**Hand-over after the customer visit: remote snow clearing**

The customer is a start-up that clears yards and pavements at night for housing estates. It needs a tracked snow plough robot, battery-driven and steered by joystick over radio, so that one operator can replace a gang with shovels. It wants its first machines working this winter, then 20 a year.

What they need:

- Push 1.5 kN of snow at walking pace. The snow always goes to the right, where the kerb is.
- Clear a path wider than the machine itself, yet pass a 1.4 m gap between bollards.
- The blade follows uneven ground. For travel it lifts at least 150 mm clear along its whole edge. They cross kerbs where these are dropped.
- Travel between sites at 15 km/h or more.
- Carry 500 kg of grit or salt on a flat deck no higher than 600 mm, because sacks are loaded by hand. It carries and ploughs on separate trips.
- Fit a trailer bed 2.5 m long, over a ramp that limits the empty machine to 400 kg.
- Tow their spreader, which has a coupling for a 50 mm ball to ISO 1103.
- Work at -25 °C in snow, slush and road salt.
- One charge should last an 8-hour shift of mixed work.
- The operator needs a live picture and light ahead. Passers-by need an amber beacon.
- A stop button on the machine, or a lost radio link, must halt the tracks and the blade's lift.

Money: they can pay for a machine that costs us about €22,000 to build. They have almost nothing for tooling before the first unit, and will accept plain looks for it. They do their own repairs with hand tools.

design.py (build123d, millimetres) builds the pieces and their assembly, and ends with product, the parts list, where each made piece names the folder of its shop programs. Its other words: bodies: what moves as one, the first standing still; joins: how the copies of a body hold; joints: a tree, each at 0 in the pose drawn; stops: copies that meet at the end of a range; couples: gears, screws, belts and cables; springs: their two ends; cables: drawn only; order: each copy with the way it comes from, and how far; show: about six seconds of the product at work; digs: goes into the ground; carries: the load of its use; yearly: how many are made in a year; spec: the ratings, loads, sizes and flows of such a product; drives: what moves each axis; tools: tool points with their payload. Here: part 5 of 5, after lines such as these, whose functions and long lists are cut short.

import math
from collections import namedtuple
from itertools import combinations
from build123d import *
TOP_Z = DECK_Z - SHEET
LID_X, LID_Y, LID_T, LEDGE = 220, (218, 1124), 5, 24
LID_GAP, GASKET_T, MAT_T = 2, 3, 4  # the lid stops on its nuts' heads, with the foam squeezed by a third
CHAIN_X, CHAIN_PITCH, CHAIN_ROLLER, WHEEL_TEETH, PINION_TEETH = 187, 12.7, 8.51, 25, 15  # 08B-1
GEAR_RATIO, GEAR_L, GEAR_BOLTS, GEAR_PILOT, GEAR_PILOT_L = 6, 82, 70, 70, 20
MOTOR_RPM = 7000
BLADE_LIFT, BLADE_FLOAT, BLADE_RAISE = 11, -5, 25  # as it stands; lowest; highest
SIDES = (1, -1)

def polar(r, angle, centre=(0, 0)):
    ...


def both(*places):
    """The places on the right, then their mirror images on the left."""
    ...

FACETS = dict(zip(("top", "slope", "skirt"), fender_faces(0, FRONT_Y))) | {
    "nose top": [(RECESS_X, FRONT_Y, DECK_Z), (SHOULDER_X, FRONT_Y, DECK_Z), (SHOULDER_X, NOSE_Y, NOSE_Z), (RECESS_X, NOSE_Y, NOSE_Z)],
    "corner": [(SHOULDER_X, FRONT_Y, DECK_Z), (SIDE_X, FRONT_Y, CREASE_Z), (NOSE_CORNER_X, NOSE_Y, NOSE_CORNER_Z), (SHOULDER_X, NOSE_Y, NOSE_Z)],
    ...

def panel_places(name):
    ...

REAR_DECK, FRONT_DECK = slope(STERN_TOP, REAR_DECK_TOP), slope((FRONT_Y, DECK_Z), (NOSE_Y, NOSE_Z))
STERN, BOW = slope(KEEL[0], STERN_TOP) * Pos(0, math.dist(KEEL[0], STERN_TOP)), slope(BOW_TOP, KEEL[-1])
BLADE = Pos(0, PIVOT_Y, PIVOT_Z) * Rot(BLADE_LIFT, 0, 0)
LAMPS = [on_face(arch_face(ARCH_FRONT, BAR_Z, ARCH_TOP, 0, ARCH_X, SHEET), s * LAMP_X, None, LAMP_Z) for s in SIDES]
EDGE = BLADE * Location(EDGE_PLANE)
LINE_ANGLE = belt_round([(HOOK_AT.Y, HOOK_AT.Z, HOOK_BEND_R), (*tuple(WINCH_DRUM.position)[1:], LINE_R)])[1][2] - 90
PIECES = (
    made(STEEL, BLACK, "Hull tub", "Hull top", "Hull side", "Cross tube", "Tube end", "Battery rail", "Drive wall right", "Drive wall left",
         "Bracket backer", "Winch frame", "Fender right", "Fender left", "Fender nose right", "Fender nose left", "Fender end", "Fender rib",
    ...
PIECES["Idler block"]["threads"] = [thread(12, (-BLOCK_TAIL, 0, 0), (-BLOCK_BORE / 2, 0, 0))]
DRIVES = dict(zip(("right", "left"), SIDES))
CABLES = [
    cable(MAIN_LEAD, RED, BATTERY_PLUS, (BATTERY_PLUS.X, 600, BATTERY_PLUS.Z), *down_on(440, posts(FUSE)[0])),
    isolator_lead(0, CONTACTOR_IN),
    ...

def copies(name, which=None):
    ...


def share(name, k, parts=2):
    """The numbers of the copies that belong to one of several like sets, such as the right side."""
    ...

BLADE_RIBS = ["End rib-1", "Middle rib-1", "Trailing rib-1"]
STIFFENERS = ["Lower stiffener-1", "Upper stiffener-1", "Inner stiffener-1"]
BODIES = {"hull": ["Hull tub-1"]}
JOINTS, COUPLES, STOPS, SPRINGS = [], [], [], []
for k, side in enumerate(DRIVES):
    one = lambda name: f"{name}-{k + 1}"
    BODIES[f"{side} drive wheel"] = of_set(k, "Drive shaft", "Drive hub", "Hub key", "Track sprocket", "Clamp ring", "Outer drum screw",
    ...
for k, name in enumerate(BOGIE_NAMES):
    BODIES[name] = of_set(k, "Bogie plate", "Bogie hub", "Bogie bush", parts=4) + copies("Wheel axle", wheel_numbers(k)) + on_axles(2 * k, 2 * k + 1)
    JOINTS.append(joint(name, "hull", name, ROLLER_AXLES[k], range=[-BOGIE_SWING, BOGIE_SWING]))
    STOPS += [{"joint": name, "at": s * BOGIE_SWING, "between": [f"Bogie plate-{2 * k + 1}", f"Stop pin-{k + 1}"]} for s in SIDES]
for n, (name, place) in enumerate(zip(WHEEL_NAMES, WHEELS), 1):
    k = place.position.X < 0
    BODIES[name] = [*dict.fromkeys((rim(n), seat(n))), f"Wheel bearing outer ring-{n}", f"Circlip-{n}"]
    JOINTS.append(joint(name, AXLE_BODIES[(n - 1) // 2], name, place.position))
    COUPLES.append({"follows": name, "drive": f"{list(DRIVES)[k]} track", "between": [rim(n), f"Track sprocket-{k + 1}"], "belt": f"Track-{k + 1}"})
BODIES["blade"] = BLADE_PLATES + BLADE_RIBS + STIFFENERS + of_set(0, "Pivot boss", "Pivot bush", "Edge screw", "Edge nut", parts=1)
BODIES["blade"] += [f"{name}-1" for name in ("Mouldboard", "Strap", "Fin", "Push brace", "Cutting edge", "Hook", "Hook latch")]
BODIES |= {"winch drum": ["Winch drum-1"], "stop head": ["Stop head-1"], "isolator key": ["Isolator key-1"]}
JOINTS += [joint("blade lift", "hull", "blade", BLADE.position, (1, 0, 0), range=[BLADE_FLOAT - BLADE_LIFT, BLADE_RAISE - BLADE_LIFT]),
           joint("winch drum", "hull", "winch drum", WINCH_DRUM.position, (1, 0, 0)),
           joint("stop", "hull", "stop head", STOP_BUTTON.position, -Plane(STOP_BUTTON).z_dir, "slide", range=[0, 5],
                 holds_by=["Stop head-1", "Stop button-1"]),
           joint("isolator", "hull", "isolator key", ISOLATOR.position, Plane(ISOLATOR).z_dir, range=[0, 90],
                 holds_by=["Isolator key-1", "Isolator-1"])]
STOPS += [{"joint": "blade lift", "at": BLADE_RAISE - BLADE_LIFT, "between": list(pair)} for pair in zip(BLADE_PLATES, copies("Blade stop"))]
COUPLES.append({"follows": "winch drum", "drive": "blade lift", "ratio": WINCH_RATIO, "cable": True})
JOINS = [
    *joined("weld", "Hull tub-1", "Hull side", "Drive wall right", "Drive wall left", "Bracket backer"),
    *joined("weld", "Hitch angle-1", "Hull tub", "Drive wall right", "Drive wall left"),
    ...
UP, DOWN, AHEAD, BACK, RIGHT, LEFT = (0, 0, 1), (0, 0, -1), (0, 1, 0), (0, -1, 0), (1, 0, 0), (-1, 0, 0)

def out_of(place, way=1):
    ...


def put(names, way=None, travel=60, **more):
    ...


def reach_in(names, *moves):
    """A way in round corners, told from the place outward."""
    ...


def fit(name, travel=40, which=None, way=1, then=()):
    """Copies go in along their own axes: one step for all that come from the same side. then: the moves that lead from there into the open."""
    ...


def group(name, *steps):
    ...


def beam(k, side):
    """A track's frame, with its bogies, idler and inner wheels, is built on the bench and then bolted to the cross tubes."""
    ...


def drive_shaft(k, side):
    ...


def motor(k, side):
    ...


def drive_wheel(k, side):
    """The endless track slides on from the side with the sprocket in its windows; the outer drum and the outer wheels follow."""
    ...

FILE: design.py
def panels(name):
    pair = ("Slope panel right", "Slope panel left") if name == "slope" else copies(f"{name.capitalize()} panel")
    return [put(copy, out_of(place)) for copy, place in zip(pair, both(panel_places(name)[0]))]


def each_side(*stages):
    return [step for k, side in enumerate(DRIVES) for stage in stages for step in stage(k, side)]


ORDER = [
    # The hull is welded and coated
    put("Hull tub"), put(["Drive wall right", "Drive wall left"], UP, 400), put("Hitch angle", out_of(STERN, -1), 200),
    put("Jack lug-1", RIGHT, 120), put("Jack lug-2", LEFT, 120), put(copies("Bracket backer"), out_of(BOW, -1)),
    put("Hull side-1", RIGHT), put("Hull side-2", LEFT),
    put(copies("Cross tube"), RIGHT, 720), *fit("Tube end"), put(copies("Battery rail"), UP, 300),
    put("Hull top", UP), put("Winch frame", out_of(FRONT_DECK)), put(copies("Cheek"), UP, 120),
    put(copies("Fender rib")[0::2], RIGHT), put(copies("Fender rib")[1::2], LEFT), put(["Fender right", "Fender left"], UP, 200),
    put(copies("Fender end"), BACK), put(["Fender nose right", "Fender nose left"], (0, 0.7, 0.7), 120),
    *fit("Panel insert"), *fit("Deck insert"), *fit("Lid nut"), *fit("Hatch insert"), *fit("Shelf insert", 250), *fit("Chain cover nut", 260),
    put("Drain bung", DOWN, 20),
    *[step for name in ("Aerial gland", "Harness gland", "Sensor gland", "Breather") for step in fit(name, 20)],
    *fit("Rear gland nut", 80, then=[(0, 0, 300)]), *fit("Front gland nut", 120, then=[(0, 0, 300)]),
    # Stern
    group("hitch", put("Hitch plate"), put("Hitch tube", out_of(STERN)), put("Hitch pin", tuple(Plane(STERN).y_dir), 90)),
    put("@hitch", out_of(STERN)), *fit("Hitch bolt"), *fit("Stern nut", 45, (1, 2), then=[(0, 0, 300)]),
    *fit("Lashing ring"), *[step for n, s in zip((3, 4), SIDES) for step in fit("Stern nut", 20, [n], then=[(-s * 100, 60, 0), (0, 0, 200)])],
    # Drives and tracks
    *each_side(drive_shaft), *each_side(motor), *each_side(beam, drive_wheel),
    # Electrics
    reach_in("Winch relay", (0, 0, 10), (0, -250, 0), (0, 0, 300)),
    reach_in("Winch converter", (0, 0, 10), (0, -200, 0), (0, 0, 300)), *fit("Rail screw", 330),
    group("shelf", put("Shelf"), *fit("Unit insert"),
          put([*copies("Motor controller"), "Contactor", "Main fuse", "Branch fuses", "Charge fuse", "Minus bar", "Logic converter", "Radio",
               *copies("Standoff")], UP, 90),
          *fit("Unit screw", 90), put("Control board", UP, 90), *fit("Board screw", 90)),
    reach_in("@shelf", (0, 0, 10), (0, 100, 0), (0, 0, 200)), *fit("Shelf screw", 200),
    put("Battery", UP, 300), *fit("Battery bolt", 300),
    # Cladding and winch
    *[step for name in FACETS for step in panels(name)], *fit("Lashing rail"), *fit("Panel screw"), *fit("Slope grommet"), put("Bow panel", out_of(BOW)),
    group("rear deck", put("Rear deck panel"), *fit("Socket insert"),
          put(["Isolator", "Isolator key"], out_of(REAR_DECK, -1)), put(["Stop button", "Stop head"], out_of(REAR_DECK)), *fit("Switch nut"),
          put("Contact block", out_of(REAR_DECK, -1)), put("Charging socket", out_of(REAR_DECK)), *fit("Socket screw")),
    put("@rear deck", out_of(REAR_DECK), 120), *fit("Hatch screw"),
    group("front deck", put("Front deck panel"), *fit("Winch gland"), *fit("Winch gland nut"), put("Deck grip", out_of(FRONT_DECK))),
    put("@front deck", out_of(FRONT_DECK)), *fit("Deck screw"),
    group("winch", put("Winch base"), put(["Winch body", "Winch drum"], out_of(FRONT_DECK)), *fit("Winch bolt", 80)),
    put("@winch", out_of(FRONT_DECK)), *fit("Base bolt", 25),
    # The arch is fitted out on the bench
    group("arch", put("Crossbar"), put(copies("Bridge"), (0, -0.3, -0.95)),
          *fit("Crossbar insert"), *fit("Beacon insert"), *fit("Cover insert"),
          *[put([f"Lamp-{n}", f"Lamp lens-{n}"], out_of(LAMPS[0])) for n in (1, 2)], *fit("Lamp nut", 20),
          put("Beacon base", UP), *fit("Beacon screw"), put("Beacon lens", UP),
          put("Crossbar cover", DOWN), *fit("Camera insert"), *fit("Cover screw"), put(["Camera base", "Camera dome"], DOWN),
          *fit("Camera screw", 70),
          put("Arch leg right", RIGHT), put("Arch leg left", LEFT), *fit("Crossbar screw"), *fit("Aerial insert"), *fit("Leg grommet"),
          put("Mast plate", RIGHT), group("mast", put("Mast"), put(copies("Mast clip"), DOWN, 120)), put("@mast", RIGHT),
          put("Whip bracket", LEFT), *fit("Aerial screw"), put("Whip", UP), put("Whip nut", DOWN)),
    put("@arch", UP),
    *[step for k, s in enumerate(SIDES) for step in fit("Arch bolt", 25, share("Arch bolt", k), then=[(-s * 150, 0, 100)])], *fit("Arch nut", 20),
    # Blade
    *[step for n, (side, s) in enumerate(DRIVES.items(), 1)
      for step in (group(f"{side} bracket", put(f"Nose bracket {side}"), put(f"Blade stop-{n}", (-s, 0, 0))), put(f"@{side} bracket", out_of(BOW)))],
    *fit("Bracket bolt"), put("Limit switch", RIGHT, 60), *fit("Sensor nut", 50),
    group("blade", put("Mouldboard"), put(BLADE_RIBS, BACK, 200), put("Fin", out_of(BLADE), 200),
          put("Push plate right", BACK, 200), put("Push plate left", BACK, 200), put("Push brace", BACK, 250),
          put(STIFFENERS, BACK), put("Strap", LEFT), *fit("Pivot boss"), *fit("Pivot bush"),
          put("Cutting edge", out_of(EDGE)), *fit("Edge screw"), *fit("Edge nut", 20)),
    put("@blade", AHEAD, 200), *fit("Pivot pin", way=-1), *fit("Pivot bolt"),
    reach_in(["Hook", "Hook latch"], (0, *polar(36, LINE_ANGLE)), (0, 0, 100)),
    # Deck
    put("Lid gasket", UP, 30), group("lid", put("Deck lid"), put(copies("Lid rib"), DOWN), put("Deck mat", UP)), put("@lid", UP, 30), *fit("Lid screw"),
]

# Geared 10:1, the motors' 8 N m give 75 N m a track: 2.1 kN of pull up to 9.6 km/h, against 1.5 kN on the blade and 0.45 kN of rolling in snow with the ballast on
TOP_SPEED = MOTOR_RPM * 6 / GEAR_RATIO * PINION_TEETH / WHEEL_TEETH  # degrees a second: 19 km/h on the track

product = {
    "name": "Tracked snow plough robot",
    "yearly": 20,
    "pieces": PIECES,
    "bodies": BODIES,
    "joins": JOINS,
    "joints": JOINTS,
    "stops": STOPS,
    "couples": COUPLES,
    "springs": SPRINGS,
    "drives": [*[{"joint": f"{side} track", "by": [f"Motor stator-{n}", f"Motor rotor-{n}"], "rated": 75, "peak": 150, "speed": TOP_SPEED,
                  "brake": True} for n, side in enumerate(DRIVES, 1)],
               {"joint": "blade lift", "by": ["Winch body-1", "Winch drum-1"], "rated": 600, "peak": 1500, "speed": 6, "brake": True}],
    "tools": [{"on": "Deck mat-1", "at": [0, sum(LID_Y) / 2, TOP_Z + LID_GAP + LID_T + MAT_T], "payload_kg": 500}],
    "carries": [{"on": ["Deck mat-1"], "newtons": 4900}],
    "digs": ["Cutting edge-1", "Mouldboard-1", "Strap-1", "End rib-1", *copies("Edge nut"), *copies("Edge screw")],
    # 48 V, from the battery through the 250 A fuse and the 300 A isolator on the rear deck, in 50 mm2. With their losses the motors take
    #   144 A at their rating; each controller draws 100 A at most, so that with both converters the whole stays under 220 A.
    #   Behind the 300 A contactor: two motor controllers (150 A in the phases at peak torque; three phase leads and one cable for Hall
    #   sensors and thermistor go to each motor) and, by a 30 A fuse, the winch converter. Ahead of it, by a 10 A fuse: the logic converter.
    #   The charging socket goes to the battery's own protection board in 4 mm2, its plus through a 30 A fuse beside the battery.
    # 12 V 60 A, from the winch converter: to the winch through the solid-state relay, which ramps it up and holds it to 50 A.
    #   enable input: the push plate, a broken lead or a dead sensor each end the lift, and steel stops stand behind that.
    # 24 V 10 A, from the logic converter to both fans and the control board. The board switches both brakes (1.25 A each to open, then
    #   chopped to 8 W; by way of the motors' lead boxes), the contactor's coil, the winch relay's inputs, the lamps and the beacon,
    #   feeds and reads the limit switch, and feeds the radio, which feeds the camera. CAN links board, radio and controllers.
    # The stop button lies in series with the supply of the contactor's coil, the winch relay and the brakes:
    #   pressing it cuts drives and winch, and the brakes close.
    # The hull is closed but for its breather. A fan blows along each motor and drives the air past the hull's walls and the chain covers:
    #   ploughing a full blade at 5 km/h loses 0.6 kW, which 2.5 m2 give off at 24 K over the outside. The thermistors throttle beyond that.
    "cables": CABLES,
    "order": ORDER,
    "show": [{"light": True, "move": {"blade lift": -BLADE_LIFT}, "seconds": 1.2},
             {"move": {"right track": 720, "left track": 720}, "seconds": 2, "steady": True},
             {"move": {"blade lift": BLADE_RAISE - BLADE_LIFT}, "seconds": 1.5},
             {"move": {"right track": 1080, "left track": 360}, "seconds": 1.5, "steady": True},
             {"move": {"blade lift": 0}, "seconds": 0.8}],
    "spec": {"grams": 315000,
             "volts": 48, "watts": 6000,
             "loads": [{"on": "Cutting edge-1", "newtons": 1500, "way": list(BACK)}]},  # unladen on snow, the tracks slip at this push
}
